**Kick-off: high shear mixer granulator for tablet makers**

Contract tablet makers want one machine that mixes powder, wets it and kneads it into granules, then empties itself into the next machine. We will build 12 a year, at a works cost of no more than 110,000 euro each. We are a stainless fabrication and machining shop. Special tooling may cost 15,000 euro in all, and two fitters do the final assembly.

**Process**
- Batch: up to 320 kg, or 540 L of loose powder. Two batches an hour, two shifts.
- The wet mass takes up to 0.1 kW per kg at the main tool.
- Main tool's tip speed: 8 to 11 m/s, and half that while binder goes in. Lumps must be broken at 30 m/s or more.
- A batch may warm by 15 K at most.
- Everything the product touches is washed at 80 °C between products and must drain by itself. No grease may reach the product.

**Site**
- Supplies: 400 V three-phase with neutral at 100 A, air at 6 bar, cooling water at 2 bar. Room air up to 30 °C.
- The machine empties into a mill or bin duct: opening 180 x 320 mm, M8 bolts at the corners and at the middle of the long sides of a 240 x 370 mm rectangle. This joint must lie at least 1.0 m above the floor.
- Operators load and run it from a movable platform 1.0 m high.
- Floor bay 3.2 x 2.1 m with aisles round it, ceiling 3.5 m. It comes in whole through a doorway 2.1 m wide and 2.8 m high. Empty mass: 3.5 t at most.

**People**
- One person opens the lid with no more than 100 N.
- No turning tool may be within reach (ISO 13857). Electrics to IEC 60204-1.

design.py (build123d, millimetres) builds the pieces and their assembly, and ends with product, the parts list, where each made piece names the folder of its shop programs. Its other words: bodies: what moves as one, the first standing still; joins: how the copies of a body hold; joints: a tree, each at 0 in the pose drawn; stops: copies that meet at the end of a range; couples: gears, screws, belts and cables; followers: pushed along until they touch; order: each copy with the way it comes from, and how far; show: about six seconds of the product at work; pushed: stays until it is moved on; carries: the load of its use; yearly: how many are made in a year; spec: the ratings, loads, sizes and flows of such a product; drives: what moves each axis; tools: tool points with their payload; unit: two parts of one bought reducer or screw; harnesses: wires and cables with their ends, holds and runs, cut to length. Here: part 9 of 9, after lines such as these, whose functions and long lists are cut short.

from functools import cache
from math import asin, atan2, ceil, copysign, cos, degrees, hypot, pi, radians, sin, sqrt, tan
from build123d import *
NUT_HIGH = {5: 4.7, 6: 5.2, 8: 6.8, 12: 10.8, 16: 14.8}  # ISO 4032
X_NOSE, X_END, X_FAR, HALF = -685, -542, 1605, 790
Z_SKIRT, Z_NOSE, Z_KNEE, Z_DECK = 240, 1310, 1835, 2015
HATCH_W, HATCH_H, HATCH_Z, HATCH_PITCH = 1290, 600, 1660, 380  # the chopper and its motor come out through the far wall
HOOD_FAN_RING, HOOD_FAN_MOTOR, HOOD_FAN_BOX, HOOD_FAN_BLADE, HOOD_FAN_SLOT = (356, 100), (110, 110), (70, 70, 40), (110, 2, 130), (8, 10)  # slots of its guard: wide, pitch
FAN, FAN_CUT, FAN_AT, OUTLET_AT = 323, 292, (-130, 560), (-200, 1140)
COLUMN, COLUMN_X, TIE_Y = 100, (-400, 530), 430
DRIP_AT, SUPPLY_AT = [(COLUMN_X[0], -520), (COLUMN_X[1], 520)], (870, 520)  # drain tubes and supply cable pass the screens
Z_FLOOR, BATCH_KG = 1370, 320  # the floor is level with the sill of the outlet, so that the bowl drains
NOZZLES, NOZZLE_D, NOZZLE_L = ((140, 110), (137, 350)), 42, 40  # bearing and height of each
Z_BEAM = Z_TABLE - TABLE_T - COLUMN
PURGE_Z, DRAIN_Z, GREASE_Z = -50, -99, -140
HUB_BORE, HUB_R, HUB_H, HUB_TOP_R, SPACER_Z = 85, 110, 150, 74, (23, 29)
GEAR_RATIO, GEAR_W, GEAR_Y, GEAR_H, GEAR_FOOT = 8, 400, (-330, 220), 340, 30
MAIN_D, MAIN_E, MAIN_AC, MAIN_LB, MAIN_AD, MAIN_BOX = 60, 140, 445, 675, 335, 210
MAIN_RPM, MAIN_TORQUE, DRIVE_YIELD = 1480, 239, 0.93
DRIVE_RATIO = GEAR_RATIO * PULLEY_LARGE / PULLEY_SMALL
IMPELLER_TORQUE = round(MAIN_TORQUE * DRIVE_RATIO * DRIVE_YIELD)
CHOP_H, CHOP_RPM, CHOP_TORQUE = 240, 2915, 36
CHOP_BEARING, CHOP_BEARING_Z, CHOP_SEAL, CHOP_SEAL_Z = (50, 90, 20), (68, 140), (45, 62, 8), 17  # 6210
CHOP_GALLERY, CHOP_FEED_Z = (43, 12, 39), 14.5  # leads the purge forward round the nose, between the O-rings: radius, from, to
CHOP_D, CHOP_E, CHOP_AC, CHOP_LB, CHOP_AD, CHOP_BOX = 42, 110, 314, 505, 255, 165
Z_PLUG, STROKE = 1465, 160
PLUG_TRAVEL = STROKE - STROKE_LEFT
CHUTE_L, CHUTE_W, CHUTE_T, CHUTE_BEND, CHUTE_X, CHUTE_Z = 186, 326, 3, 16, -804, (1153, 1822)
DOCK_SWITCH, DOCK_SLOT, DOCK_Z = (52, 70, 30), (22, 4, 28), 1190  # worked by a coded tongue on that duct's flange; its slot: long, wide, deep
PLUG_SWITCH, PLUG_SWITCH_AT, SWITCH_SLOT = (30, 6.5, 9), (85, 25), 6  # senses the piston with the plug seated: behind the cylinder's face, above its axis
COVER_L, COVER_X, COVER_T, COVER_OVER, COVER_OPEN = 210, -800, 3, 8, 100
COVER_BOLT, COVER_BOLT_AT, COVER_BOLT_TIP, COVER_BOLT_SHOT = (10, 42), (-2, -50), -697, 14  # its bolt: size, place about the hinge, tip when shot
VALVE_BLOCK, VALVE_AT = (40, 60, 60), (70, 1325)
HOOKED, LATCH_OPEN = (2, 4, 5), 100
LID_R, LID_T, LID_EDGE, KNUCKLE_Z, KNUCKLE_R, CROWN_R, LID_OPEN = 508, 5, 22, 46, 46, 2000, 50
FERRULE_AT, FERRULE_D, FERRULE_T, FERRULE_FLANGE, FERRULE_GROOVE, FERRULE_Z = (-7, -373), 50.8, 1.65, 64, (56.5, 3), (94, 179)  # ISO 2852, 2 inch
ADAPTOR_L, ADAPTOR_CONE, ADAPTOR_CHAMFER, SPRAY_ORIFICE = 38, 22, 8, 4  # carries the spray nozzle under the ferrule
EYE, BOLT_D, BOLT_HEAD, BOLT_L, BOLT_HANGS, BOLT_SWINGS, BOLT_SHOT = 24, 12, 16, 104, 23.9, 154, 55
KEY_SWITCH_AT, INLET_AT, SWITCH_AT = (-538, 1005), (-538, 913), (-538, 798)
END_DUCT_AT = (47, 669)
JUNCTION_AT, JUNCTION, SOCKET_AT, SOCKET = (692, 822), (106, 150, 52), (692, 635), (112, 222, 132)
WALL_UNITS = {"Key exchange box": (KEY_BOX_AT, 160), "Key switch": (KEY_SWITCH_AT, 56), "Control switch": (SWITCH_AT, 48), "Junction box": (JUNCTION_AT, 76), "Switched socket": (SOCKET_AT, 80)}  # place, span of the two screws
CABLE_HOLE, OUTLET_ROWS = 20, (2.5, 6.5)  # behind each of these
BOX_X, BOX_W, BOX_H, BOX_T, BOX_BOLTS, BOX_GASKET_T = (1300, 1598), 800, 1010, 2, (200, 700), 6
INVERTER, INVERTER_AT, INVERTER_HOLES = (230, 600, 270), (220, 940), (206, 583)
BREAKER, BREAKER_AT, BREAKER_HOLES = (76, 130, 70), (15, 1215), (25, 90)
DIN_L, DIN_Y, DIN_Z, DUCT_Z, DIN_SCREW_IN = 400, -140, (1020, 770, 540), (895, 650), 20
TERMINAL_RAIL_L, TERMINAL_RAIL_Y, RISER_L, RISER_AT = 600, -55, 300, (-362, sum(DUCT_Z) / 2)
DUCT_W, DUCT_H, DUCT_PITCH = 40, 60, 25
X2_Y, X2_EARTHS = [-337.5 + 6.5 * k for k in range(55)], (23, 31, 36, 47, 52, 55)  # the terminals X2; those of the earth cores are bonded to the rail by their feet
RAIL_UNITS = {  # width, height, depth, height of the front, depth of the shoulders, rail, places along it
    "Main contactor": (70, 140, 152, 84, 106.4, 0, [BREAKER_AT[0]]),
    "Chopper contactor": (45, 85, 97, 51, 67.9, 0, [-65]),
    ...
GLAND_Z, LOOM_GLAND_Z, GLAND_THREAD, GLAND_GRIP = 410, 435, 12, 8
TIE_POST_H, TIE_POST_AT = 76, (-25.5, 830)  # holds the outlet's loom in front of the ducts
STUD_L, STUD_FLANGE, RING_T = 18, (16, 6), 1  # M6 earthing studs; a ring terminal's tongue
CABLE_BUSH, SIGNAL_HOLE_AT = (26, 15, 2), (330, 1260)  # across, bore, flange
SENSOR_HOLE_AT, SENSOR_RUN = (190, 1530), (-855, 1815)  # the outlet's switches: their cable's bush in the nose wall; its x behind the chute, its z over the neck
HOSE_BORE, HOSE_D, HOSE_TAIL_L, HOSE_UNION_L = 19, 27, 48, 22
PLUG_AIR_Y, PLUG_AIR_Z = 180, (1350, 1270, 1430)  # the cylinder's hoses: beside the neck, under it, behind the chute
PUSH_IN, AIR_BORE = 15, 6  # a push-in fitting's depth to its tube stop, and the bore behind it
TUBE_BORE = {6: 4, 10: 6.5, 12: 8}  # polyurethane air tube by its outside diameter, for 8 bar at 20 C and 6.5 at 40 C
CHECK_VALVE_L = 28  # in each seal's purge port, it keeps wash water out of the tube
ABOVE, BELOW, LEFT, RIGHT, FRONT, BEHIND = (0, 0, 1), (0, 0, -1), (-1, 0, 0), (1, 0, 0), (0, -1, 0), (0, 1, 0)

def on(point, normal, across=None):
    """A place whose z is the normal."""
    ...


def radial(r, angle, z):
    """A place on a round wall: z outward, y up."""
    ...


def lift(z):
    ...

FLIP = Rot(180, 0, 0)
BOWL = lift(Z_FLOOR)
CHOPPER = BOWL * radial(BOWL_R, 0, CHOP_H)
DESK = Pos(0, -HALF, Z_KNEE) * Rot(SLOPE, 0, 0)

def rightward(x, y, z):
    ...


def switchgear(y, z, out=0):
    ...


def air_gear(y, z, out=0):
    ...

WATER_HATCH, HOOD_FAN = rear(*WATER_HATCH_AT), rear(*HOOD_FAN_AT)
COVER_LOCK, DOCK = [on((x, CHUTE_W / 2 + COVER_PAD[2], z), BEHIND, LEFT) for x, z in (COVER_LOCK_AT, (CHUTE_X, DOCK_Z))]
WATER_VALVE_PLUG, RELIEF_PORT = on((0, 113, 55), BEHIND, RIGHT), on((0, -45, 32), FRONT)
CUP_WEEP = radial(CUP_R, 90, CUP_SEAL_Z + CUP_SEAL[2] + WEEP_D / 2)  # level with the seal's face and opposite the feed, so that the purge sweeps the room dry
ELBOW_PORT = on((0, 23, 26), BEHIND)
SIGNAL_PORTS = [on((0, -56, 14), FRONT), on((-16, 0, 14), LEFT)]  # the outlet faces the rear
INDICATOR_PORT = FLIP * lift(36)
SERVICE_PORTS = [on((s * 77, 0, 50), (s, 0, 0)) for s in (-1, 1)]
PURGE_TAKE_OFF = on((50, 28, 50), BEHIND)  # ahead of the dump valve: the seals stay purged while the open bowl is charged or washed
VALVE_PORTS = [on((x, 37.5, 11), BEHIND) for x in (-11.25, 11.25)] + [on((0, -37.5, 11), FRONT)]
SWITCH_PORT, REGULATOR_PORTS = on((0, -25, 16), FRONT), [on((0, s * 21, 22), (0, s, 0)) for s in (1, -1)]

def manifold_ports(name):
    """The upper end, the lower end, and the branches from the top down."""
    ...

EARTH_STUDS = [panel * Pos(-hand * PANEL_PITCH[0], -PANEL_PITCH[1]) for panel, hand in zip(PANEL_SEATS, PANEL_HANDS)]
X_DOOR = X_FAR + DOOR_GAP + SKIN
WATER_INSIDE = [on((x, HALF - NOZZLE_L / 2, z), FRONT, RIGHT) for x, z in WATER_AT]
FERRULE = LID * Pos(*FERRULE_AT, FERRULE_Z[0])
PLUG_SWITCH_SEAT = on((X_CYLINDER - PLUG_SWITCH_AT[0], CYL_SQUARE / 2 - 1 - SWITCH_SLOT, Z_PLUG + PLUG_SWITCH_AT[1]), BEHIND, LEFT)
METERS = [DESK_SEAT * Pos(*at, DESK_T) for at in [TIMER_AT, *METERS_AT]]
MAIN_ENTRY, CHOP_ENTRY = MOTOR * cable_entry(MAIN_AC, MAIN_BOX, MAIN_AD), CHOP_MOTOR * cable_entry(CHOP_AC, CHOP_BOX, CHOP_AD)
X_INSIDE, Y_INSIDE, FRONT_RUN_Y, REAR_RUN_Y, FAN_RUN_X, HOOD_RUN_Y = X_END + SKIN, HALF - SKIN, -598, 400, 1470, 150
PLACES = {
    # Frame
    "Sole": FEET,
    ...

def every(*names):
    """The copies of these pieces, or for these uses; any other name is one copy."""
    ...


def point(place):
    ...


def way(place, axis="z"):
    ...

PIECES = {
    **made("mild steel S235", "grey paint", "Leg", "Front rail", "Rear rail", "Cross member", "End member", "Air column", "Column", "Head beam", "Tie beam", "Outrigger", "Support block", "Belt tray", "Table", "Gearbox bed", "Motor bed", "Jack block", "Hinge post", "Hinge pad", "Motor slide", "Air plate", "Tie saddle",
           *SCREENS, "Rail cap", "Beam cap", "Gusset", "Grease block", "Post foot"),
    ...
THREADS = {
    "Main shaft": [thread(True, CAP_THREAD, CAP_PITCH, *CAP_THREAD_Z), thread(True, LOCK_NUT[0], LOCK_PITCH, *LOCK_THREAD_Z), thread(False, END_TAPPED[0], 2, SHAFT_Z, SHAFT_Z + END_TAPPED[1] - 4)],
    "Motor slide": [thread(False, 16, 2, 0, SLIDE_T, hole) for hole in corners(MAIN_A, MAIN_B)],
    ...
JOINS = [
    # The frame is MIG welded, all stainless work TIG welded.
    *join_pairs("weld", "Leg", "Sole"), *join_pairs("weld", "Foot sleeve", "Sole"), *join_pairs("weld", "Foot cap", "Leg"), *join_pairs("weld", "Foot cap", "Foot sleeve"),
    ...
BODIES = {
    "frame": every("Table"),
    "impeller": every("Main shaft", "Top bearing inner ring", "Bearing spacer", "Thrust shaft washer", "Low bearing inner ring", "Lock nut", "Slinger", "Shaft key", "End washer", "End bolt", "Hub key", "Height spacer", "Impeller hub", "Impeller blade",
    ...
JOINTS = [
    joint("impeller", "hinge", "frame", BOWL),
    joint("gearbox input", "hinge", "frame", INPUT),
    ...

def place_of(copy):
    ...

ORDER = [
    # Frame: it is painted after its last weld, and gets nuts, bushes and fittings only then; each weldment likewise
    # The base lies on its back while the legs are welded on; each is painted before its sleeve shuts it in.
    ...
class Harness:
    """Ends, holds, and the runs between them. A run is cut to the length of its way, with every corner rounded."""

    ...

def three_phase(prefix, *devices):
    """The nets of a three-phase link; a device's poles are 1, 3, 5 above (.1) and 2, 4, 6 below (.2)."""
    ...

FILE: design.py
# 400 V 3N~ comes to the terminals X1 and the main breaker Q1, set to 90 A. K1 feeds the inverter U1 and the main motor M1 (67 A), Q2 and K2 the chopper motor M2 (20 A),
# Q3 the 16 A outlet, Q4 the 24 V supply G1 and the hood's fan M4. Both emergency stops, the outlet's two switches, the control switch and the key switch lie in the loop of the safety relay A1:
# it drops READY and the dump valve Y1 at once, and K1 after 3 s, in which U1 brakes the impeller.
# The outlet's switches lie side by side in it: nothing runs unless the plug is seated (B4) or a mill or bin duct is bolted under the chute (B3).
# B3's second contact feeds the plug valve Y2, so that the plug cannot be drawn without the duct.
# With air at B1, KA5 makes the machine READY. KA1 (slow), KA2 (fast, until S1 slows it again), KA3 (chopper) and KA4 (plug valve Y2) hold themselves.
# The chopper is fed through KA1: it runs only with the impeller, and the desk's timer KT3 stops both. The selector S14 shuts the plug, leaves it to the local buttons, or opens it.
# KT1 and KT2 wait for impeller and chopper to run down before the key selector S12 can work the solenoid Y3, which frees the keys of lid and chute cover.
# There are three keys in all: A leaves the lid's lock and B the cover's only when these are bolted; both in the exchange box free C, and only C closes S21.
PHASES = ("L1", "L2", "L3")
SWITCHGEAR = {  # copy, upper pins, lower pins
    "K1": ("Main contactor-1", "1 3 5", "2 4 6"),
    "K2": ("Chopper contactor-1", "1 3 5", "2 4 6"),
    "Q2": ("Chopper breaker-1", "1 3 5", "2 4 6"),
    "Q3": ("Outlet breaker-1", "1 3 5 7", "2 4 6 8"),
    "Q4": ("Control breaker-1", "1 3", "2 4"),
    "G1": ("Power supply-1", "+ -", "L N PE"),
    "A1": ("Safety relay-1", "A1 A2 14 38", "13 37 S11 S12 S34"),
    **{f"KT{k}": (f"Timing relay-{k}", "A1 A2", "15 18") for k in (1, 2)},
    **{f"KA{k}": (f"Interface relay-{k}", "A1 A2", "11 12 14") for k in range(1, 7)},
}
BOX_NETS = {
    "+24V": "G1.+ A1.37 A1.A1 A1.13 K2.21 KT1.15 KA6.11 U1.RC", "0V": "G1.- A1.A2 KT1.A2 KT2.A2 KA1.A2 KA2.A2 KA3.A2 KA4.A2 KA5.A2 KA6.A2 K2.A2 K1.A2 U1.COM",
    "LOOP1": "A1.S11", "LOOP5": "A1.S12", "RESET": "A1.S34", "SAFE": "A1.14 KA5.11", "DELAYED": "A1.38 K1.A1 U1.STO", "AIR": "KA5.A1", "READY": "KA5.14",
    "HOLD": "KA1.11", "SLOW": "KA1.A1 KA1.14 U1.DI1", "FAST_HOLD": "KA2.11", "FAST": "KA2.A1 KA2.14 U1.DI2", "JOG": "U1.DI3", "RAMP": "U1.DI4",
    "CHOP_HOLD": "KA3.11", "CHOP": "K2.A1 KA3.A1 KA3.14", "PLUG_HOLD": "KA4.11", "PLUG": "KA4.A1 KA4.14",
    "TURNING": "U1.RO KA6.A1", "STILL": "KT1.A1 KA6.12", "CHOP_OFF": "K2.22 KT2.A1", "RUN_DOWN": "KT1.18 KT2.15", "FREE": "KT2.18",
    "AMPS": "U1.AO1", "SPEED": "U1.AO2", "POWER": "U1.AO3",
}
DESK_NETS = {  # S1 to S15 in the order of the contact blocks, H the lamps, P the instruments
    "+24V": "P4.+ S11.13", "ON": "S11.14 S3.13", "RESET": "S3.14", "LOOP1": "S15.11", "LOOP2": "S15.12",
    "READY": "S14.13 S13.13 S14.11 S6.11 S5.13 H0.X1", "TIMED": "S9.13 S6.12 KT3.15", "HOLD": "S9.14 S7.13 KT3.16",
    "SLOW": "S10.13 S8.13 S7.14 H2.X1 KT3.A1 S1.11", "FAST_HOLD": "S1.12", "FAST": "S8.14 H3.X1",
    "STILL": "H1.X1", "JOG": "S5.14", "RAMP": "S13.14", "PLUG": "S14.14", "LOCAL": "S14.12", "CHOP_KEY": "S10.14 S4.11", "CHOP_HOLD": "S2.13 S4.12", "CHOP": "S2.14",
    "FREE": "S12.13", "RELEASE": "S12.14", "AMPS": "P1.+", "SPEED": "P2.+", "POWER": "P3.+",
    "0V": "P4.- P3.- P2.- H3.X2 P1.- H2.X2 H1.X2 H0.X2 KT3.A2", "PE": "desk.1",
}
STATION_NETS = {"LOOP2": "S19.11", "GUARDED": "S19.12 B3.1 B4.1", "LOOP3": "B3.2 B4.2", "LOCAL": "S17.11 S18.13", "PLUG_HOLD": "S17.12 S16.13", "PLUG": "S16.14 B3.3", "DRAW": "B3.4", "JOG": "S18.14", "PE": "station.1"}
KEY_NETS = {"LOOP3": "S20.1", "LOOP4": "S20.2 S21.1", "LOOP5": "S21.2", "RELEASE": "Y3.+", "0V": "Y3.-", "PE": "Y3.PE"}
AIR_NETS = {"+24V": "B1.1", "AIR": "B1.2", "SAFE": "Y1.1", "DRAW": "Y2.1", "0V": "Y2.2 Y1.2"}
LOCAL_NETS = ("ON", "TIMED", "CHOP_KEY", "GUARDED", "LOOP4")
CORES = {  # each core has a terminal of X2, in this order
    **{name: [net for net in nets if net not in LOCAL_NETS] for name, nets in (("desk", DESK_NETS), ("station", STATION_NETS), ("keys", KEY_NETS), ("air", AIR_NETS))},
    "fan": ["+24V", "0V"], "chopper": [*three_phase("M2_"), "PE"], "outlet": [*three_phase("X3_"), "X3_N", "PE"], "hood": ["Q4_L1", "Q4_N", "PE"],
}
X2 = [(name, net) for name, nets in CORES.items() for net in nets]
X2_TERMINALS = dict(enumerate(sorted(every("Control terminal", "Earth terminal"), key=lambda copy: place_of(copy).position.Y), 1))
SUPPLY = (*PHASES, "N", "PE")
FLEX_R, HEAVY_R, SIGNAL_AMPS = 15, 28, 0.3  # bends of wires to 4 mm2, and to 35 mm2


def clamp(copy, side):
    """Where wires enter a rail unit from above (1) or below (-1); the terminals of a narrow unit stand one before the other."""
    name, _, number = copy.rpartition("-")
    w, h, _, _, shoulder = RAIL_UNITS[name][:5]
    return PLACES[name][int(number) - 1] * on((0, side * (h / 2 - 5.5 * (name == "Power terminal")), 0.55 * shoulder + 5.5), (0, side, 0), RIGHT if w > 20 else ABOVE)


def inverter_clamp(x, y):
    return switchgear(*INVERTER_AT) * on((y, 20 - INVERTER[1] / 2, x), FRONT, RIGHT)


def switch_box_wiring():
    box, forks = Harness("Switch box", every("Mounting plate bolt")[0]), [{}, {}]

    def before(y, z, depth):
        return switchgear(y, z, depth).position

    def to_duct(tag, duct, *bends):
        """Leads an end round these corners and through the nearest slot into that duct."""
        at, z = (box.stops[tag][0], *bends)[-1], DUCT_Z[duct]
        y, depth = DIN_Y + max(DUCT_PITCH * round((at.Y - DIN_Y) / DUCT_PITCH), DUCT_PITCH - DIN_L // 2), 24 + 8 * (len(box.data["runs"]) % 4)
        forks[duct][y] = box.fork(f"duct {duct + 1} at {y}", before(y - 18, z, DUCT_H / 2 + 5), BEHIND)
        box.run(FLEX_R, tag, *bends, before(y, z + copysign(DUCT_W / 2 + 10, at.Z - z), depth), before(y, z, DUCT_H / 2 + 5), forks[duct][y], dressed=True)

    for side, word in ((1, "top"), (-1, "foot")):
        for device, (copy, upper, lower) in SWITCHGEAR.items():
            w, *_, rail, _ = RAIL_UNITS[copy.rpartition("-")[0]]
            pins = (upper if side > 0 else lower).split()
            tag = box.end(f"{device} {word}", copy, "ferrule", clamp(copy, side), pins, w / len(pins) if rail == 0 else 5)
            if rail:
                to_duct(tag, side < 0)
    to_duct("Q4 foot", 0)
    to_duct("Q4 top", 0, before(-290, 1095, 30), before(-325, 1095, 30), before(-325, 960, 30))  # the neutral
    for device, pins in (("K1", "A1 A2"), ("K2", "A1 A2 21 22")):
        copy = SWITCHGEAR[device][0]
        _, _, depth, front, *_ = RAIL_UNITS[copy[:-2]]
        to_duct(box.end(f"{device} coil", copy, "ferrule", PLACES[copy[:-2]][0] * on((0, -front / 2, depth - 8), FRONT, RIGHT), pins.split(), 6), 0, before(-55, 945, depth - 8))
    control = [pin[3:] for chain in BOX_NETS.values() for pin in chain.split() if pin.startswith("U1.")]
    to_duct(box.end("U1 control", "Inverter", "ferrule", switchgear(INVERTER_AT[0], DUCT_Z[1] + 50) * on((-INVERTER[0] / 2, 0, 160), LEFT, ABOVE), control, 4), 1, before(20, DUCT_Z[1] + 50, 160))
    for k, (_, net) in enumerate(X2, 1):
        if k in X2_EARTHS[1:-1]:  # the rail alone feeds these
            continue
        box.end(f"X2:{k}", X2_TERMINALS[k], "ferrule", clamp(X2_TERMINALS[k], 1))
        if not net.startswith(("M2_", "X3_")):
            to_duct(f"X2:{k}", 1)
    for source, prefix in (("K2 foot", "M2_"), ("Q3 foot", "X3_")):  # power runs in front of the ducts
        tags = [f"X2:{k}" for k, (_, net) in enumerate(X2, 1) if net.startswith(prefix)]
        y, depth, post = box.stops[tags[1]][0].Y, *((DUCT_H + 8, []) if prefix == "M2_" else (TIE_POST_H + 4.5, box.ties(9, "Mounting plate", 2)))
        box.run(FLEX_R, source, before(box.stops[source][0].Y, 935, depth), before(y, 880, depth), *post, box.fork(prefix + "fork", before(y, DUCT_Z[1] - 20, depth), ABOVE), cover="ties", dressed=True)
        for tag in tags:
            box.run(FLEX_R, prefix + "fork", tag, dressed=True)
    box.run(FLEX_R, "Q2 foot", before(-140, 950, 32), before(-100, 950, 32), before(-100, 1090, 45), before(-65, 1090, 45), "K2 top", dressed=True)
    box.run(FLEX_R, "Q2 top", "Q3 top", "Q4 top", dressed=True)

    x1 = [box.end(f"X1:{k}", f"Power terminal-{k}", "ferrule", clamp(f"Power terminal-{k}", 1)) for k in range(1, 6)]
    to_duct(x1[3], 1, before(170, 600, 55), before(20, 595, 50))
    to_duct(box.stud("control_earth", "Mounting plate", 1, FRONT), 1, before(15, 580, STUD_FLANGE[1]))
    line, load = [box.end(f"Q1 {word}", "Main breaker", "ferrule", switchgear(*BREAKER_AT) * on((0, s * BREAKER[1] / 2, 55), (0, s, 0), RIGHT), pins, 24) for word, s, pins in (("top", 1, "135"), ("foot", -1, "246"))]
    low, high = box.ties(21, "Mounting plate", 0, 1)
    for tag in x1[:3]:
        box.run(HEAVY_R, tag, before(82, 620, 30), low, dressed=True)
    box.run(HEAVY_R, high, before(82, 1325, 19), before(BREAKER_AT[0], 1325, 55), line, dressed=True)
    box.run(HEAVY_R, low, high, cover="ties")
    box.run(HEAVY_R, load, "K1 top")
    box.run(HEAVY_R, load, before(BREAKER_AT[0], 1115, 55), before(-140, 1115, 32), "Q2 top", dressed=True)
    mains, earth = box.end("U1 mains", "Inverter", "ferrule", inverter_clamp(130, -60), "135", 22), box.end("U1 earth", "Inverter", "ferrule", inverter_clamp(130, 10), ["PE"])
    box.run(2 * HEAVY_R, "K1 foot", before(BREAKER_AT[0], 930, 66), before(BREAKER_AT[0], 860, 110), before(BREAKER_AT[0], 560, 110), (inverter_clamp(130, -60) * lift(100)).position, mains, cover="ties", dressed=True)
    box.run(HEAVY_R, x1[4], box.stud("supply_earth", "Mounting plate", 3, ABOVE), dressed=True)
    box.run(HEAVY_R, earth, box.stud("earth", "Mounting plate", 0, FRONT), dressed=True)

    rows = [[row[y] for y in sorted(row)] for row in forks]
    for duct, row in zip(every("Wiring duct"), rows):
        box.run(FLEX_R, *row, **{"in": duct})
    box.run(25, rows[0][0], *[before(RISER_AT[0], z, DUCT_H / 2 + 5) for z in DUCT_Z], rows[1][0], dressed=True, **{"in": "Riser duct-1"})

    def terminals(net, *cables):
        return "".join(f" X2:{k}.1" for k, (cable, core) in list(enumerate(X2, 1))[::-1] if core == net and (not cables or cable in cables))

    box.wire(35, 90, {phase: f"X1:{k + 1}.1 Q1.{2 * k + 1}" for k, phase in enumerate(PHASES)})
    box.wire(35, 67, three_phase("Q1_", "Q1.2", "K1.1") | three_phase("K1_", "K1.2", "U1.1"))
    for size, ends in ((16, "X1:5.1 supply_earth.1"), (16, "U1.PE earth.1"), (4, "control_earth.1" + terminals("PE", "hood"))):  # IEC 60204-1: one earth wire to a clamp or stud
        box.wire(size, 0, {"PE": ends})
    box.wire(10, 37, three_phase("Q1_", "Q1.2", "Q2.1"))
    box.wire(10, 17, three_phase("Q1_", "Q2.1", "Q3.1") | {"Q1_L1": "Q2.1 Q3.1 Q4.1"})
    box.wire(4, 20, three_phase("Q2_", "Q2.2", "K2.1") | {net: pin + terminals(net) for net, pin in three_phase("M2_", "K2.2").items()})
    box.wire(4, 16, {net: pin + terminals(net) for net, pin in (three_phase("X3_", "Q3.2") | {"X3_N": "Q3.8", "N": "X1:4.1 Q4.3 Q3.7"}).items()})
    box.wire(2.5, 1.7, {"Q4_L1": "Q4.2 G1.L" + terminals("Q4_L1"), "Q4_N": "Q4.4 G1.N" + terminals("Q4_N"), "PE": "G1.PE" + terminals("PE", "desk")})
    signals = {net: BOX_NETS.get(net, "") + terminals(net) for net in (*BOX_NETS, "LOOP2", "LOOP3", "RELEASE", "LOCAL", "DRAW")}
    box.wire(1.5, 5, {net: signals.pop(net) for net in CORES["fan"]})
    box.wire(0.75, SIGNAL_AMPS, signals)
    return box


def from_x2(loom, name, kind, size, amps, near, far):
    """A cable whose cores end on their terminals of X2; gives what joins the cores at its far end."""
    join_cores, pins = loom.cable(kind, size, amps, CORES[name], near, far), {}
    for k, (cable, net) in enumerate(X2, 1):
        if cable == name:
            at = clamp(X2_TERMINALS[k], -1)
            pins[net] = loom.end(f"X2:{k}", X2_TERMINALS[k], "ferrule", at) + ".1"
            start, (along, _) = loom.stops[near]
            bends = [(start.X, at.position.Y, start.Z)] * bool(along.Y)
            if (name, net) == ("outlet", "PE"):  # the earth core lets go last
                bends = [start + Vector(60, 0, 0), start + Vector(60, 0, 50), (at * lift(50)).position]
            loom.run(FLEX_R, near, *bends, f"X2:{k}", dressed=True)
    join_cores(near, pins)
    return lambda pins: join_cores(far, pins)


def motor_end(loom, motor, entry, box, prefix, r):
    """The cores inside a motor's terminal box, from the strip on; gives the pin of each net."""
    nets = [*three_phase(prefix), "PE"]
    loom.run(r, loom.strip("far", (entry * lift(-25)).position, way(entry)), loom.end("M", motor, "ferrule", entry * lift(37 - box), ("U1", "V1", "W1", "PE"), box / 8))
    return dict(zip(nets, ("M.U1", "M.V1", "M.W1", "M.PE")))


def supply_cable():
    loom, x = Harness("Supply", every("Mounting plate bolt")[0]), PLACES["Large gland"][0].position.X
    works, strip = loom.open("works", (*SUPPLY_AT, 200)), loom.strip("strip", (x, 270, GLAND_Z), BEHIND)
    (rail,) = loom.ties(30.6, "Rear rail", 0)
    loom.run(112, works, loom.gland("Large gland", 1), (*SUPPLY_AT, 470), loom.stops[rail][0] - Vector(85, 0, 0), rail, loom.gland("Large gland"), strip)
    for k in range(1, 6):
        at = clamp(f"Power terminal-{k}", -1)
        y = at.position.Y
        bends = [(x + 95, y, GLAND_Z - 25), (x + 95, y, GLAND_Z + 52), (x, y, GLAND_Z + 52)] if SUPPLY[k - 1] == "PE" else [(x, y, GLAND_Z)]  # the earth core lets go last
        loom.run(HEAVY_R + 8, strip, *bends, loom.end(f"X1:{k}", f"Power terminal-{k}", "ferrule", at), dressed=True)
    loom.cable("5x35 cable", 35, 90, SUPPLY, works, strip)(strip, {net: f"X1:{k}.1" for k, net in enumerate(SUPPLY, 1)})
    return loom


def main_motor_cable():
    loom, x, entry = Harness("Main motor", "Screen gland-2"), PLACES["Screen gland"][0].position.X, MAIN_ENTRY.position
    outlet = inverter_clamp(x - switchgear(0, 0).position.X, 0)
    pins, near = motor_end(loom, "Main motor", MAIN_ENTRY, MAIN_BOX, "M1_", HEAVY_R), loom.strip("near", (outlet * lift(95)).position, ABOVE)
    loom.run(HEAVY_R, loom.end("U1", "Inverter", "ferrule", outlet, ("U", "V", "W", "PE"), 22), near)
    loom.run(145, near, (x, outlet.position.Y, GLAND_Z), loom.gland("Screen gland"), (x, 590, GLAND_Z), (1274, 590, entry.Z), *loom.ties(24.5, "Switch box", 0, 1), (1274, entry.Y, entry.Z), loom.gland("Screen gland", 1), "far")
    join_cores = loom.cable("4x25 screened cable", 25, 67, pins, near, "far")
    join_cores(near, dict(zip(pins, ("U1.U", "U1.V", "U1.W", "U1.PE"))))
    join_cores("far", pins)
    return loom


def chopper_cable():
    loom, y, entry = Harness("Chopper motor", "Chopper gland-2"), PLACES["Chopper gland"][0].position.Y, CHOP_ENTRY.position
    pins, near = motor_end(loom, "Chopper motor", CHOP_ENTRY, CHOP_BOX, "M2_", FLEX_R), loom.strip("near", (BOX_X[0] + 20, y, GLAND_Z), RIGHT)
    loom.run(48, near, loom.gland("Chopper gland"), (1228, y, GLAND_Z), (1280, -200, 550), *loom.ties(11.4, "Switch box", 2, 3, 4), (1280, -200, 1500), (entry.X, -200, entry.Z), loom.gland("Chopper gland", 1), "far")
    from_x2(loom, "chopper", "4x4 cable", 4, 20, near, "far")(pins)
    return loom


def wall_unit_end(loom, tag, name, pins, pitch=3):
    return loom.end(tag, name, "ferrule", rightward(X_END, *WALL_UNITS[name][0]), pins, pitch)


def outlet_ends(loom, tag, name, side):
    """The live cores enter a wall unit in a row above (1) or below (-1) the middle of its hole, the earth core beyond them."""
    live, earth = [rightward(X_END, *WALL_UNITS[name][0]) * Pos(0, side * row) for row in OUTLET_ROWS]
    return loom.end(tag, name, "ferrule", live, SUPPLY[:-1], 3), loom.end(f"{tag} earth", name, "ferrule", earth, SUPPLY[-1:])

def outlet_cable():
    loom, y = Harness("Outlet", "@end panel"), PLACES["Socket gland"][0].position.Y
    near, far = loom.strip("near", (BOX_X[0] + 20, y, GLAND_Z), RIGHT), loom.strip("far", (X_INSIDE + 70, JUNCTION_AT[0] - 50, JUNCTION_AT[1] + OUTLET_ROWS[0]), BEHIND)
    floor = [tie for k in (4, 3, 2, 1) for tie in loom.ties(10.6, f"Cross member-{k}", 0)]
    loom.run(44, near, loom.gland("Socket gland"), (1228, y, GLAND_Z), (1240, y + 100, GLAND_Z), *loom.ties(10.6, "Switch box", 5), (1281, REAR_RUN_Y, 359), *floor, (X_INSIDE + 13, REAR_RUN_Y, 359), (X_INSIDE + 13, 420, 470),
             *loom.ties(10.6, "End panel", 6), (X_INSIDE + 70, 560, JUNCTION_AT[1]), far)
    (y, z), (live, earth) = JUNCTION_AT, outlet_ends(loom, "X3", "Junction box", 1)
    high = loom.stops[earth][0].Z
    loom.run(FLEX_R, far, (X_INSIDE + 70, y + 38, high), (X_INSIDE + 34, y + 38, high), (X_INSIDE + 34, y, high), earth, dressed=True)  # the earth core lets go last
    loom.run(25, far, (X_INSIDE + 70, y, z + OUTLET_ROWS[0]), live, cover="grey sleeve", dressed=True)
    from_x2(loom, "outlet", "5x2.5 cable", 2.5, 16, near, far)({net: f"X3.{pin}" for net, pin in zip(CORES["outlet"], SUPPLY)})
    return loom


def outlet_link():
    loom = Harness("Outlet link", "@end panel")
    for out, cover, a, b in zip((35, 54), ({"cover": "grey sleeve"}, {}), outlet_ends(loom, "X3", "Junction box", -1), outlet_ends(loom, "X4", "Switched socket", -1)):
        loom.run(FLEX_R, a, *[(X_INSIDE + out, JUNCTION_AT[0], loom.stops[tag][0].Z) for tag in (a, b)], b, dressed=True, **cover)
    loom.wire(2.5, 16, {net: f"X3.{pin} X4.{pin}" for net, pin in zip(CORES["outlet"], SUPPLY)})
    return loom


def contact_end(loom, k):
    return loom.end(f"S{k}", f"Contact block-{k}", "ferrule", PLACES["Contact block"][k - 1] * on((0, 0, -48), BELOW, BEHIND), ("11", "13", "14", "12"), 7)


def desk_loom():
    loom, x = Harness("Desk", "@control plate"), PLACES["Small gland"][0].position.X

    def behind(*at):
        return (DESK * Pos(*at)).position

    near, far = loom.strip("near", (x, -360, GLAND_Z + 30), BEHIND), loom.strip("far", behind(1070, 70, -45), way(DESK * Rot(0, -30, 0), "x"))
    loom.run(56, near, loom.gland("Small gland"), (x, -490, LOOM_GLAND_Z), (x, -490, 540), *loom.ties(14.1, "Switch box", 6, 7, 8), *loom.ties(14.1, "Front skin", 2), (1330, -772, 1820), behind(1330, 70, -18), *loom.ties(14.1, "Front skin", 5), far)
    ends = [contact_end(loom, k) for k in range(1, 16)] + [loom.stud("desk", "Control plate", 0, LEFT), loom.end("H0", "Lamp block", "ferrule", PLACES["Lamp block"][0] * FLIP * lift(48), ("X1", "X2"), 10)]
    ends += [loom.end(f"H{k}", f"Signal led-{k}", "solder", at * FLIP * lift(22), ("X1", "X2"), 3) for k, at in enumerate(PLACES["Signal led"], 1)]
    ends += [loom.end(f"P{k}" if k else "KT3", f"Meter case-{k + 1}", "ferrule", at * FLIP * lift(55), ("+", "-") if k else ("A1", "A2", "15", "16"), 10) for k, at in enumerate(METERS)]
    forks = {at: loom.fork(f"loom at {at}", behind(at, 115, -125), RIGHT) for at in (950, 790, 690, 620, 560, 490)}
    loom.run(40, far, *forks.values(), cover="ties", dressed=True)
    for tag in ends:
        loom.run(FLEX_R, tag, forks[min(forks, key=lambda at: abs(at - loom.stops[tag][0].X))], dressed=True)
    from_x2(loom, "desk", "25x0.75 cable", 0.75, SIGNAL_AMPS, near, far)(DESK_NETS)
    loom.wire(0.75, SIGNAL_AMPS, {net: chain for net, chain in DESK_NETS.items() if net in LOCAL_NETS})
    return loom


def probe_cable():
    loom = Harness("Pt100", "@control plate")
    probe = loom.end("B2", "Temperature probe", "lead", PLACES["Temperature probe"][0] * lift(35))
    meter = loom.end("P4", "Meter case-5", "ferrule", METERS[4] * FLIP * Pos(0, 22, 55), "123", 8)
    loom.run(30, probe, *loom.ties(4.8, "Front skin", 3, 6), meter)
    loom.cable("3x0.25 screened cable", 0.25, 0.001, ("PT_A", "PT_B", "PT_SENSE"), probe, meter)
    return loom


def water_valve_cable():
    loom = Harness("Water valve", "@control plate")
    meter = loom.end("P4", "Meter case-5", "ferrule", METERS[4] * FLIP * Pos(0, -22, 55), "12", 8)
    valve = loom.end("Y4", "Water valve", "ferrule", WATER_INSIDE[0] * WATER_VALVE_PLUG, "12", 5)
    loom.run(30, meter, (METERS[4] * FLIP * Pos(0, -22, 200)).position, (800, -560, 1740), (620, -776, 1800), *loom.ties(5.6, "Front skin", 8, 9, 10, 11), *loom.ties(5.6, "Nose wall", 0, 1, 2, 3, 4, 11), valve)
    loom.cable("2x0.75 cable", 0.75, 0.35, ("COOL", "0V"), meter, valve)
    return loom


def discharge_end_cables():
    """Three control cables share the front rail: to the button plate, to the key switches, and to the air plate."""
    loom = Harness("Discharge end", "@button plate")
    rail, (foot,) = loom.ties(18, "Front rail", *range(6)), loom.ties(15, "End panel", 0)
    far = {"station": loom.strip("station_end", (-570, -660, 1385), ABOVE), "keys": loom.strip("keys_end", (X_INSIDE + 12, -450, 730), ABOVE), "air": loom.strip("air_end", air_gear(-262, 920, 18).position, ABOVE)}
    loom.run(50, *rail, (X_INSIDE + 15, FRONT_RUN_Y, 362), foot)
    loom.run(50, foot, *loom.ties(8.5, "End panel", 1, 2), (X_INSIDE + 12, -680, 1325), far["station"])
    loom.run(50, foot, *loom.ties(8.5, "End panel", 3), far["keys"])
    loom.run(50, rail[4], (-300, FRONT_RUN_Y, 362), air_gear(-262, 680, 40).position, air_gear(-262, 790, 40).position, *loom.ties(8.5, "Air plate", 0), far["air"])

    fork = loom.fork("behind the buttons", (-570, -650, 1440), ABOVE)
    loom.run(20, far["station"], fork, dressed=True)
    for tag in [contact_end(loom, k) for k in range(16, 20)] + [loom.stud("station", "Button plate", 0, FRONT)]:
        loom.run(FLEX_R, tag, fork, dressed=True)
    dock = loom.end("B3", "Dock switch", "ferrule", DOCK * on((DOCK_SWITCH[0] / 2, -15, DOCK_SWITCH[2] / 2), RIGHT, BEHIND), "1234", 4)
    seated = loom.end("B4", "Plug switch", "lead", PLUG_SWITCH_SEAT * lift(PLUG_SWITCH[2]), "12", 3)
    (top, riser, beside), x, y, z = loom.ties(7, "Chute", 2, 3) + loom.ties(5, "Chute", 4), SENSOR_RUN[0], CHUTE_W / 2 + 40, PLUG_SWITCH_SEAT.position.Z
    loom.run(20, dock, (x - 15, y, DOCK_Z - 15), (x, y, 1280), riser, cover="grey sleeve")
    loom.run(15, seated, (PLUG_SWITCH_SEAT.position.X, 100, z), (x - 75, 103, z), beside, (x - 50, y - 20, z), (x - 5, y - 15, 1405), riser, cover="grey sleeve")
    loom.run(20, riser, (x, y, 1405), (x, y, SENSOR_HOLE_AT[1]), top, (X_NOSE - 40, *SENSOR_HOLE_AT), (X_NOSE + 25, *SENSOR_HOLE_AT), *loom.ties(7, "Nose wall", 12, 13, 5, 6, 7), fork, cover="grey sleeve")
    low, high = loom.ties(6, "End panel", 4, 5)
    loom.run(20, far["keys"], *loom.ties(6, "End panel", 9), low, high, cover="grey sleeve")
    for start, device, name, pins in ((far["keys"], "S20", "Control switch", "12"), (low, "S21", "Key switch", "12"), (high, "Y3", "Key exchange box", ("+", "-", "PE"))):
        loom.run(FLEX_R, start, (X_INSIDE + 35, *WALL_UNITS[name][0]), wall_unit_end(loom, device, name, pins), cover="grey sleeve", dressed=True)
    for device, name, plug in (("Y1", "Dump valve", (58, 28, 22)), ("Y2", "Plug valve", (58, 28, 22)), ("B1", "Pressure switch", (0, 28, 32))):
        at = PLACES[name][0] * Pos(*plug)
        loom.run(FLEX_R, far["air"], air_gear(-262, 950, 18).position, air_gear(-262, 950, 70).position, (at * lift(70 - plug[2])).position, loom.end(device, name, "ferrule", at, "12", 6), cover="grey sleeve", dressed=True)

    for k, (name, nets, y) in enumerate((("station", STATION_NETS, -215), ("keys", KEY_NETS, -165), ("air", AIR_NETS, -130))):
        at = PLACES["Control gland"][k].position
        near = loom.strip(f"{name}_start", (at.X, y, at.Z), BEHIND)
        loom.run(50, near, loom.gland("Control gland", k), (at.X, FRONT_RUN_Y, at.Z), rail[0])
        from_x2(loom, name, "8x0.75 cable", 0.75, SIGNAL_AMPS, near, far[name])(nets)
    loom.wire(0.75, SIGNAL_AMPS, {"GUARDED": STATION_NETS["GUARDED"], "LOOP4": KEY_NETS["LOOP4"]})
    return loom


def fan_cable():
    loom = Harness("Fan", "Filter fan-1")
    near, (wall,), (door, middle, last) = loom.strip("near", (1400, -68, 470), RIGHT), loom.ties(5.6, "Switch box", 9), loom.ties(5.6, "Door", 0, 1, 2)
    fan = loom.end("M3", "Filter fan", "ferrule", on((X_DOOR - 14, loom.stops[last][0].Y, FAN_AT[1] + FAN_CUT / 2), ABOVE, BEHIND), "12", 5)
    loom.run(30, near, *loom.ties(5.6, "Switch box floor", 1, 0), (1578, 381, 359), wall)
    loom.run(35, wall, (1500, 370, 620), door, slack=20)  # across the hinge
    loom.run(25, door, *loom.ties(5.6, "Door", 3), middle, *loom.ties(5.6, "Door", 4), last, fan)
    from_x2(loom, "fan", "2x0.75 cable", 0.75, 2.3, near, fan)
    return loom


def hood_fan_cable():
    loom, (_, y, z) = Harness("Hood fan", "Hood fan-1"), PLACES["Fan gland"][0].position
    near, (low, high, top), (wall,) = loom.strip("near", (BOX_X[0] + 20, y, z), RIGHT), loom.ties(7.1, "Switch box", 10, 11, 12), loom.ties(7.1, "Rear skin", 0)
    entry = HOOD_FAN * on((-HOOD_FAN_BOX[0] / 2, 0, -HOOD_FAN_MOTOR[1] - HOOD_FAN_BOX[2] / 2), LEFT, BEHIND)
    fan, (x, _, level), clear = loom.end("M4", "Hood fan", "ferrule", entry, "123", 5), loom.stops[top][0], BOX_X[0] - 65
    loom.run(30, near, loom.gland("Fan gland"), (clear, y, z), (clear, y, 520), low, *[(clear, HOOD_RUN_Y, MAIN_ENTRY.position.Z + s * 50) for s in (-1, 1)], high,
             (x, HOOD_RUN_Y, level), top, (x, loom.stops[wall][0].Y, level), wall, (entry * lift(120)).position, fan)
    from_x2(loom, "hood", "3x1.5 cable", 1.5, 0.7, near, fan)
    return loom


def earth_leads():
    """Mounting plate to box, box to frame and door, frame to hood, end panel and access panels, hood to hatch."""
    leads = []
    for name, size, slack, a, b in (("Box", 16, 0, ("Mounting plate", 2, BEHIND), ("Switch box", 1, LEFT)), ("Frame", 16, 0, ("Switch box", 0, BELOW), ("End member", 0, BEHIND)),
                                    ("Door", 6, 90, ("Switch box", 2, ABOVE), ("Door", 0, BELOW)), ("Hood", 6, 10, ("Rear rail", 2, RIGHT), ("Rear skin", 0, BELOW)),
                                    ("End panel", 6, 10, ("Cross member-1", 0, LEFT), ("End panel", 0, BELOW))):
        leads.append(loom := Harness(f"{name} earth", "Filter fan-1"))
        loom.run(25, loom.stud("a", *a), loom.stud("b", *b), slack=slack)
        loom.wire(size, 0, {"PE": "a.1 b.1"})
    for k, screw in enumerate(EARTH_STUDS):
        leads.append(loom := Harness(f"Panel {k + 1} earth", f"@panel {k + 1}"))
        at = (screw * lift(-NUT_HIGH[6])).position
        frame = loom.stud("a", "Front rail" if k < 2 else "Rear rail", k % 2, RIGHT if k % 2 else LEFT)
        loop = [Vector(p.X, copysign(735, p.Y), 480) for p in (loom.stops[frame][0], at)]  # long enough to stand the panel aside
        loom.run(25, frame, *loop, loom.end("b", f"Earth screw-{k + 1}", "ring M6", on(at, ABOVE), row=way(screw * FLIP)))
        loom.wire(6, 0, {"PE": "a.1 b.1"})
    leads.append(loom := Harness("Hatch earth", "@hatch"))
    ends = loom.stud("a", "Far wall", 0, ABOVE), loom.stud("b", "Chopper hatch", 0, ABOVE)
    loom.run(25, ends[0], *[(X_FAR - 25, loom.stops[tag][0].Y, HATCH_Z) for tag in ends], ends[1])
    loom.wire(6, 0, {"PE": "a.1 b.1"})
    return leads


def air_port(loom, name, place):
    return loom.port(name, PLACES[name][0] * place)


def tube(d):
    return f"clear PU hose {d}x{TUBE_BORE[d]}", d


def single_hoses():
    """Inlet, service unit, dump valve, manifold, plug valve; the links of the air plate; the drains of both seals and of the relief valve; grease; the jacket's water."""
    supply, purge, hoses = manifold_ports("Supply manifold"), manifold_ports("Purge manifold"), []
    for name, d, a, b, way_round in (
        ("Air inlet", 12, ("Air inlet", FLIP * lift(22)), ("Air service unit", SERVICE_PORTS[0]), [(*INLET_AT, -90), (-560, 680, -90), (-650, 680, 50), (-650, 940, 50)]),
        ("Filtered air", 10, ("Air service unit", SERVICE_PORTS[1]), ("Dump valve", VALVE_PORTS[2]), [(-385, 940, 50), (-370, 980, 11)]),
        ("Switched air", 10, ("Dump valve", VALVE_PORTS[1]), ("Supply manifold", supply[0]), [(-358.75, 1140, 11), (-230, 1140, 11)]),
        ("Plug valve air", 10, ("Supply manifold", supply[1]), ("Plug valve", VALVE_PORTS[2]), [(-230, 760, 11), (-370, 760, 11)]),
        ("Regulator air", 6, ("Air service unit", PURGE_TAKE_OFF), ("Purge regulator", REGULATOR_PORTS[0]), [(-460, 1160, 50), (-160, 1160, 22)]),
        ("Purge air", 6, ("Purge regulator", REGULATOR_PORTS[1]), ("Purge manifold", purge[0]), []),
        ("Pressure switch air", 6, ("Supply manifold", supply[5]), ("Pressure switch", SWITCH_PORT), [(-230, 964, 60), (-215, 745, 45), (-160, 745, 16)]),
    ):
        hoses.append(loom := Harness(name, "@end panel"))
        ends = air_port(loom, *a), air_port(loom, *b)
        loom.run(4 * d, ends[0], *[air_gear(*at).position for at in way_round], ends[1])
        loom.hose(*tube(d), *ends)

    hoses.append(loom := Harness("Seal drain", "@end panel"))
    ends = loom.port("Push-in fitting-1", PLACES["Push-in fitting"][0] * lift(18)), loom.open("drip", (*DRIP_AT[0], Z_SKIRT))
    loom.run(25, ends[0], (0, -160, Z_FLOOR + DRAIN_Z), (-140, -160, 1240), (-300, -60, 1193), *loom.ties(6, "Head beam-1", 1), (-480, -60, 1193), (-480, -100, 1100), (-400, -603, 680), *loom.ties(6, "Air column", 0), (*DRIP_AT[0], 400), ends[1])
    loom.hose(*tube(6), *ends)

    hoses.append(loom := Harness("Rear drains", "@end panel"))
    first, *ties, last = *loom.ties(14, "Outrigger", 0), *loom.ties(14, "Head beam-2", 1), *loom.ties(14, "Column-3", 0, 1)
    drip = loom.open("drip", (*DRIP_AT[1], Z_SKIRT))
    loom.run(50, first, loom.stops[first][0] - Vector(0, 0, 110), (COLUMN_X[1], 150, Z_BEAM - 21), *ties, last, (*DRIP_AT[1], 400), drip)
    for d, source in ((6, loom.port("Push-in fitting-2", PLACES["Push-in fitting"][1] * lift(18))), (10, air_port(loom, "Relief valve", RELIEF_PORT))):
        loom.run(50, source, first)
        loom.hose(*tube(d), source, drip)

    hoses.append(loom := Harness("Grease line", "@end panel"))
    ends = [loom.port(copy, at * lift(18)) for copy, at in zip(every("Grease fitting"), PLACES["Grease fitting"])]
    (beam,) = loom.ties(6, "Head beam-2", 2)
    loom.run(35, ends[0], (0, -145, Z_FLOOR + GREASE_Z), (COLUMN_X[1], -170, Z_BEAM - 17), beam, loom.stops[ends[1]][0] + Vector(0, 90, 0), ends[1])
    loom.hose("PA12 grease hose 6x3", 6, *ends)

    # Each water hose is screwed into the jacket first; the valve's union, or its own, then joins it to the wall.
    for k, (name, host, tail, union) in enumerate((("Water in", "Water valve", "Hose tail-3", 0), ("Water out", "Water socket-4", "Hose union-1", HOSE_UNION_L)), 1):
        hoses.append(loom := Harness(name, "@hood"))
        ends = [loom.end(f"tail {k}", f"Water socket-{k}", "fitting", place_of(f"Hose tail-{k}") * lift(HOSE_TAIL_L), drawn=f"Hose tail-{k}"),
                loom.end(f"tail {k + 2}", host, "fitting", place_of(tail) * lift(union + HOSE_TAIL_L), drawn=tail)]
        loom.run(100, *ends)
        loom.hose(f"EPDM water hose {HOSE_D}x{HOSE_BORE}", HOSE_D, *ends)
    return hoses


def cylinder_hoses():
    """From the plug valve to the bulkhead unions, and from these under the chute's neck and round its rear to the cylinder, clear of the operator."""
    inside, outside = Harness("Plug air inside", "@hood"), Harness("Plug air outside", "@hood")
    (beam,), (chute,), (barrel,) = inside.ties(17, "Head beam-1", 0), outside.ties(17, "Chute", 1), outside.ties(10, "Cylinder barrel", 0)
    first, down, up = outside.ties(17, "Nose wall", 8, 9, 10)
    x, (_, under, behind) = outside.stops[first][0].X, PLUG_AIR_Z
    outside.run(50, first, down, (x, -PLUG_AIR_Y, under), (x, PLUG_AIR_Y, under), up, (x, PLUG_AIR_Y, behind), chute, cover="ties")
    for k, union in enumerate(PLACES["Bulkhead union"]):
        ends = air_port(inside, "Plug valve", VALVE_PORTS[k]), inside.port(f"Bulkhead union-{k + 1}", union * FLIP * lift(30))
        y, (_, union_y, union_z) = inside.stops[ends[0]][0].Y, union.position
        inside.run(40, ends[0], air_gear(y, 915, 11).position, air_gear(y, 950, 100).position, air_gear(-370, 1187.5, 100).position, beam)
        inside.run(40, beam, (-490, -370, 1187.5), (-490, y - 40, 1330), (-605, y - 40, 1350), (-605, union_y, union_z), ends[1])
        inside.hose(*tube(10), *ends)
        elbow = PLACES["Speed control elbow"][k] * ELBOW_PORT
        ends = outside.port(f"Bulkhead union-{k + 1}", union * lift(4)), outside.port(f"Speed control elbow-{k + 1}", elbow)
        outside.run(45, ends[0], (union * lift(50)).position, (x, -PLUG_AIR_Y, union_z), first)
        bow = (elbow * lift(110 if k else 155)).position
        outside.run(60, chute, *([outside.stops[chute][0] - Vector(CHUTE_L / 2 + 10, 0, 0), barrel, (bow.X, bow.Y, Z_PLUG)] if k else []), bow, ends[1])
        outside.hose(*tube(10), *ends)
    return inside, outside


def instrument_tubes():
    """Supply and purge air to their gauges and indicators, purge air to both shaft seals, and the signal valve's two lines."""
    loom, supply, purge = Harness("Instrument air", "@control plate"), manifold_ports("Supply manifold"), manifold_ports("Purge manifold")
    sources = [air_port(loom, "Supply manifold", at) for at in supply[2:5]] + [air_port(loom, "Purge manifold", at) for at in purge[1:]]
    gauges = [loom.port(copy, at * lift(20)) for copy, at in zip(every("Gauge fitting"), PLACES["Gauge fitting"])]
    indicators = [loom.port(copy, at * INDICATOR_PORT) for copy, at in zip(every("Air indicator"), PLACES["Air indicator"])]
    seals = [loom.port(copy, at * lift(CHECK_VALVE_L)) for copy, at in zip(every("Purge check valve"), PLACES["Purge check valve"])]
    signal = [air_port(loom, "Signal valve", at) for at in SIGNAL_PORTS]

    fork = loom.fork("over the manifolds", air_gear(-215, 1070, 120).position, ABOVE)
    for tag in sources:
        at, (out,) = loom.stops[tag]
        loom.run(25, tag, *([at + 88 * out] if out.X else [at + 35 * out, at + 35 * out + Vector(109, 0, 0)]), fork)
    (first, second), (low, high) = loom.ties(18, "Tie beam-1", 0, 1), loom.ties(18, "Front skin", 0, 1)
    loom.run(50, fork, air_gear(-215, 1150, 120).position, (-260, -TIE_Y, 1187), first, second, *loom.ties(18, "Head beam-2", 0), (760, -TIE_Y, 1187), (760, -770, 1280), low, *loom.ties(18, "Front skin", 7), high, cover="ties")
    loom.run(25, first, (-100, -TIE_Y, 1187), (0, -200, 1187), (0, -200, Z_FLOOR + PURGE_Z), seals[0])
    loom.run(40, high, (760, -480, 1850), (760, -450, 2001), *loom.ties(6, "Deck", 0), (PLACES["Purge check valve"][1] * lift(160)).position, seals[1])
    (under_gauges,) = loom.ties(10, "Front skin", 4)
    loom.run(40, high, (760, -770, 1730), under_gauges)
    for start, ports in ((high, indicators), (under_gauges, gauges)):
        for tag in ports:
            loom.run(35, start, tag)
    duct = loom.ties(10, "Wiring duct-3", 0, 1)
    (chute,) = loom.ties(10, "Chute", 0)
    loom.run(40, fork, air_gear(-215, 1000, 120).position, air_gear(-70, 800, 100).position, (X_INSIDE + 100, -70, END_DUCT_AT[1]), (X_INSIDE + 14, -70, END_DUCT_AT[1]), duct[0])
    loom.run(40, *duct, **{"in": "Wiring duct-3"})
    loom.run(35, duct[1], (X_INSIDE + 14, SIGNAL_HOLE_AT[0], END_DUCT_AT[1]), *loom.ties(10, "End panel", 7, 8), (X_INSIDE + 60, *SIGNAL_HOLE_AT), (X_END - 60, *SIGNAL_HOLE_AT), chute)
    loom.run(25, chute, (-940, 176, SIGNAL_HOLE_AT[1]), (-971, VALVE_AT[0], 1232), signal[0])
    loom.run(25, chute, (-900, 176, SIGNAL_HOLE_AT[1]), (-971, 176, VALVE_AT[1]), signal[1])
    for ends in (*zip(sources, (gauges[0], indicators[0], signal[0], indicators[1], gauges[1], *seals)), (signal[1], indicators[2])):
        loom.hose(*tube(6), *ends)
    return loom


HARNESSES = [switch_box_wiring(), supply_cable(), main_motor_cable(), chopper_cable(), outlet_cable(), outlet_link(), desk_loom(), probe_cable(), water_valve_cable(), discharge_end_cables(), fan_cable(), hood_fan_cable(),
             *earth_leads(), *single_hoses(), *cylinder_hoses(), instrument_tubes()]

product = {
    "name": "High shear mixer granulator, 800 L",
    "yearly": 12,
    "pieces": {name: piece | ({"threads": THREADS[name]} if name in THREADS else {}) for name, piece in PIECES.items()},
    "bodies": BODIES,
    "joins": JOINS,
    "joints": JOINTS,
    "stops": [
        {"joint": "plug", "at": 0, "between": ["Plug stop ring-1", "Outlet seat-1"]},
        {"joint": "plug", "at": PLUG_TRAVEL, "between": ["Cylinder rod-1", "Cylinder rear cap-1"]},
        {"joint": "lid", "at": 0, "between": ["Lid seal-1", "Bowl cone-1"]},
        {"joint": "lid", "at": LID_OPEN, "between": ["Weight rod-1", "Lid stop-1"]},
        {"joint": "vent cover", "at": 0, "between": ["Vent cover-1", "Vent seal-1"]},
        {"joint": "lid bolt", "at": 0, "between": ["Lid bolt-1", "Bolt eye-1"]},
        {"joint": "lid bolt", "at": BOLT_SHOT, "between": ["Lid bolt-1", "Lid lock-1"]},
        {"joint": "chute cover", "at": 0, "between": ["Chute cover-1", "Chute gasket-1"]},
        {"joint": "chute cover", "at": COVER_OPEN, "between": ["Cover hinge strap-1", "Cover hinge leaf-1"]},
    ],
    "followers": [{"joint": f"latch bail {k}", "between": [f"Latch bail-{k}", f"Latch hook-{k}"], "pushed": True} for k in HOOKED],  # a bail's end rides up its hook
    "couples": [
        {"follows": "gearbox input", "drive": "impeller", "ratio": GEAR_RATIO, "between": ["Gearbox input-1", "Gearbox output-1"], "unit": True},
        {"follows": "main rotor", "drive": "gearbox input", "between": ["Motor pulley-1", "Gearbox pulley-1"], "belt": "Belt-1"},
    ],
    "drives": [
        {"joint": "impeller", "by": ["Main motor-1", "Main motor shaft-1"], "rated": IMPELLER_TORQUE, "peak": 1.5 * IMPELLER_TORQUE, "speed": round(6 * MAIN_RPM / DRIVE_RATIO), "brake": False},
        {"joint": "chopper", "by": ["Chopper motor-1", "Chopper motor shaft-1"], "rated": CHOP_TORQUE, "peak": 2.2 * CHOP_TORQUE, "speed": 6 * CHOP_RPM, "brake": False},
        {"joint": "plug", "by": ["Cylinder barrel-1", "Cylinder rod-1"], "rated": 4712, "peak": 4712, "speed": 80, "brake": False},  # shutting at 6 bar; it opens with 4418 N
    ],
    "tools": [{"on": "Impeller hub-1", "at": [0, 0, Z_FLOOR + HUB_H], "payload_kg": BATCH_KG}],
    "carries": [{"on": ["Bowl floor-1"], "newtons": 10 * BATCH_KG}],
    # Supplies: the works' 400 V 3N~, 90 A, by "Supply" to X1 and Q1; 24 V DC, 5 A, from G1 behind Q4.
    # Both motors at full load take 87 A, so the outlet is for use while they idle or the bowl empties.
    # Load or sensor                        drive or input                    harness
    # M1 main motor, 37 kW, 67 A            K1, inverter U1 (it also brakes)  Main motor
    # M2 chopper motor, 11 kW, 20 A         Q2, K2                            Chopper motor
    # X4 outlet, 16 A                       Q3                                Outlet
    # M3 switch box fan, 2.3 A              G1                                Fan
    # M4 hood fan, 230 V, 0.7 A             Q4                                Hood fan
    # Y1 dump valve                         A1                                Discharge end, air cable
    # Y2 plug valve                         KA4, through B3                   Discharge end, air cable
    # Y3 key release                        KT1, KT2, S12                     Discharge end, keys cable
    # Y4 jacket water valve, 0.35 A         temperature controller P4         Water valve
    # B1 pressure switch                    KA5                               Discharge end, air cable
    # B2 Pt100 in the bowl                  P4                                Pt100
    # B3 duct docked, B4 plug seated        A1's loop                         Discharge end, station cable
    # S19 emergency stop                    A1's loop                         Discharge end, station cable
    # S20 control switch, S21 master key    A1's loop                         Discharge end, keys cable
    # S15 desk's emergency stop             A1's loop                         Desk
    "harnesses": [harness.data for harness in HARNESSES],
    "order": ORDER,
    "show": [
        {"move": {"lid": LID_OPEN}, "seconds": 1},
        {"move": {"impeller": 120, "chopper": 360}, "seconds": 0.7},
        {"move": {"lid": 0}, "seconds": 0.8},
        {"move": {"bolt eye": BOLT_HANGS}, "seconds": 0.2},
        {"move": {"lid bolt": BOLT_SHOT}, "seconds": 0.2},
        {"move": {"lid key": 90, "control switch": 90}, "seconds": 0.3},
        {"move": {"impeller": 720, "chopper": 3600}, "seconds": 1.2, "steady": True},
        {"move": {"impeller": 1440, "plug": PLUG_TRAVEL}, "seconds": 1.2, "steady": True},
        {"move": {"control switch": 0}, "seconds": 0.2},
        {"move": {"cover key": 90, "cover bolt": COVER_BOLT_SHOT}, "seconds": 0.2},
        {"move": {"chute cover": COVER_OPEN}, "seconds": 0.6},
    ],
    "spec": {
        "grams": 3000000,
        "size": [2880, 1912, 2432],
        "volts": 400,
        "watts": 48000,
        "mates": [["Water socket-3", "G1 port"], ["Water socket-4", "G1 port"], ["Chopper motor plate-1", "IEC 160 B5 bell"], ["Cylinder mount-1", "ISO mounting 100"]],
        "work": [{"drive": "plug", "by": "fluid", "out": "plug", "travel": PLUG_TRAVEL, "newtons": 3000, "rated": 4712}],
        "loads": [{"joint": "impeller", "newton_metres": IMPELLER_TORQUE}, {"joint": "chopper", "newton_metres": CHOP_TORQUE}, {"in": "Jacket shell-1", "bar": 2}, {"in": "Cylinder barrel-1", "bar": 6}],
        "flows": [{"of": "water", "bar": 2, "in": point(PLACES["Water socket"][0] * lift(NOZZLE_L - 3)), "out": point(PLACES["Water socket"][1] * lift(NOZZLE_L - 3)), "bore": 14},
                  {"of": "air", "bar": 6, "in": point(PLACES["Air inlet"][0] * lift(45)), "out": point(PLACES["Air inlet"][0] * lift(-19)), "bore": AIR_BORE - 1},
                  {"of": "air", "bar": 0.7, "in": point(PLACES["Purge check valve"][0]), "out": point(BOWL * CUP_WEEP * lift(-3)), "bore": 3},
                  {"of": "air", "bar": 0.7, "in": point(PLACES["Purge check valve"][1]), "out": point(CHOPPER * radial(CHOP_SEAL[0] / 2 + 4, -90, CHOP_FEED_Z)), "bore": 3},
                  {"of": "water", "bar": 2, "in": point(FERRULE * lift(FERRULE_Z[1] - FERRULE_Z[0] - 5)), "out": point(PLACES["Spray nozzle"][0] * lift(20)), "bore": SPRAY_ORIFICE - 1}],
    },
}
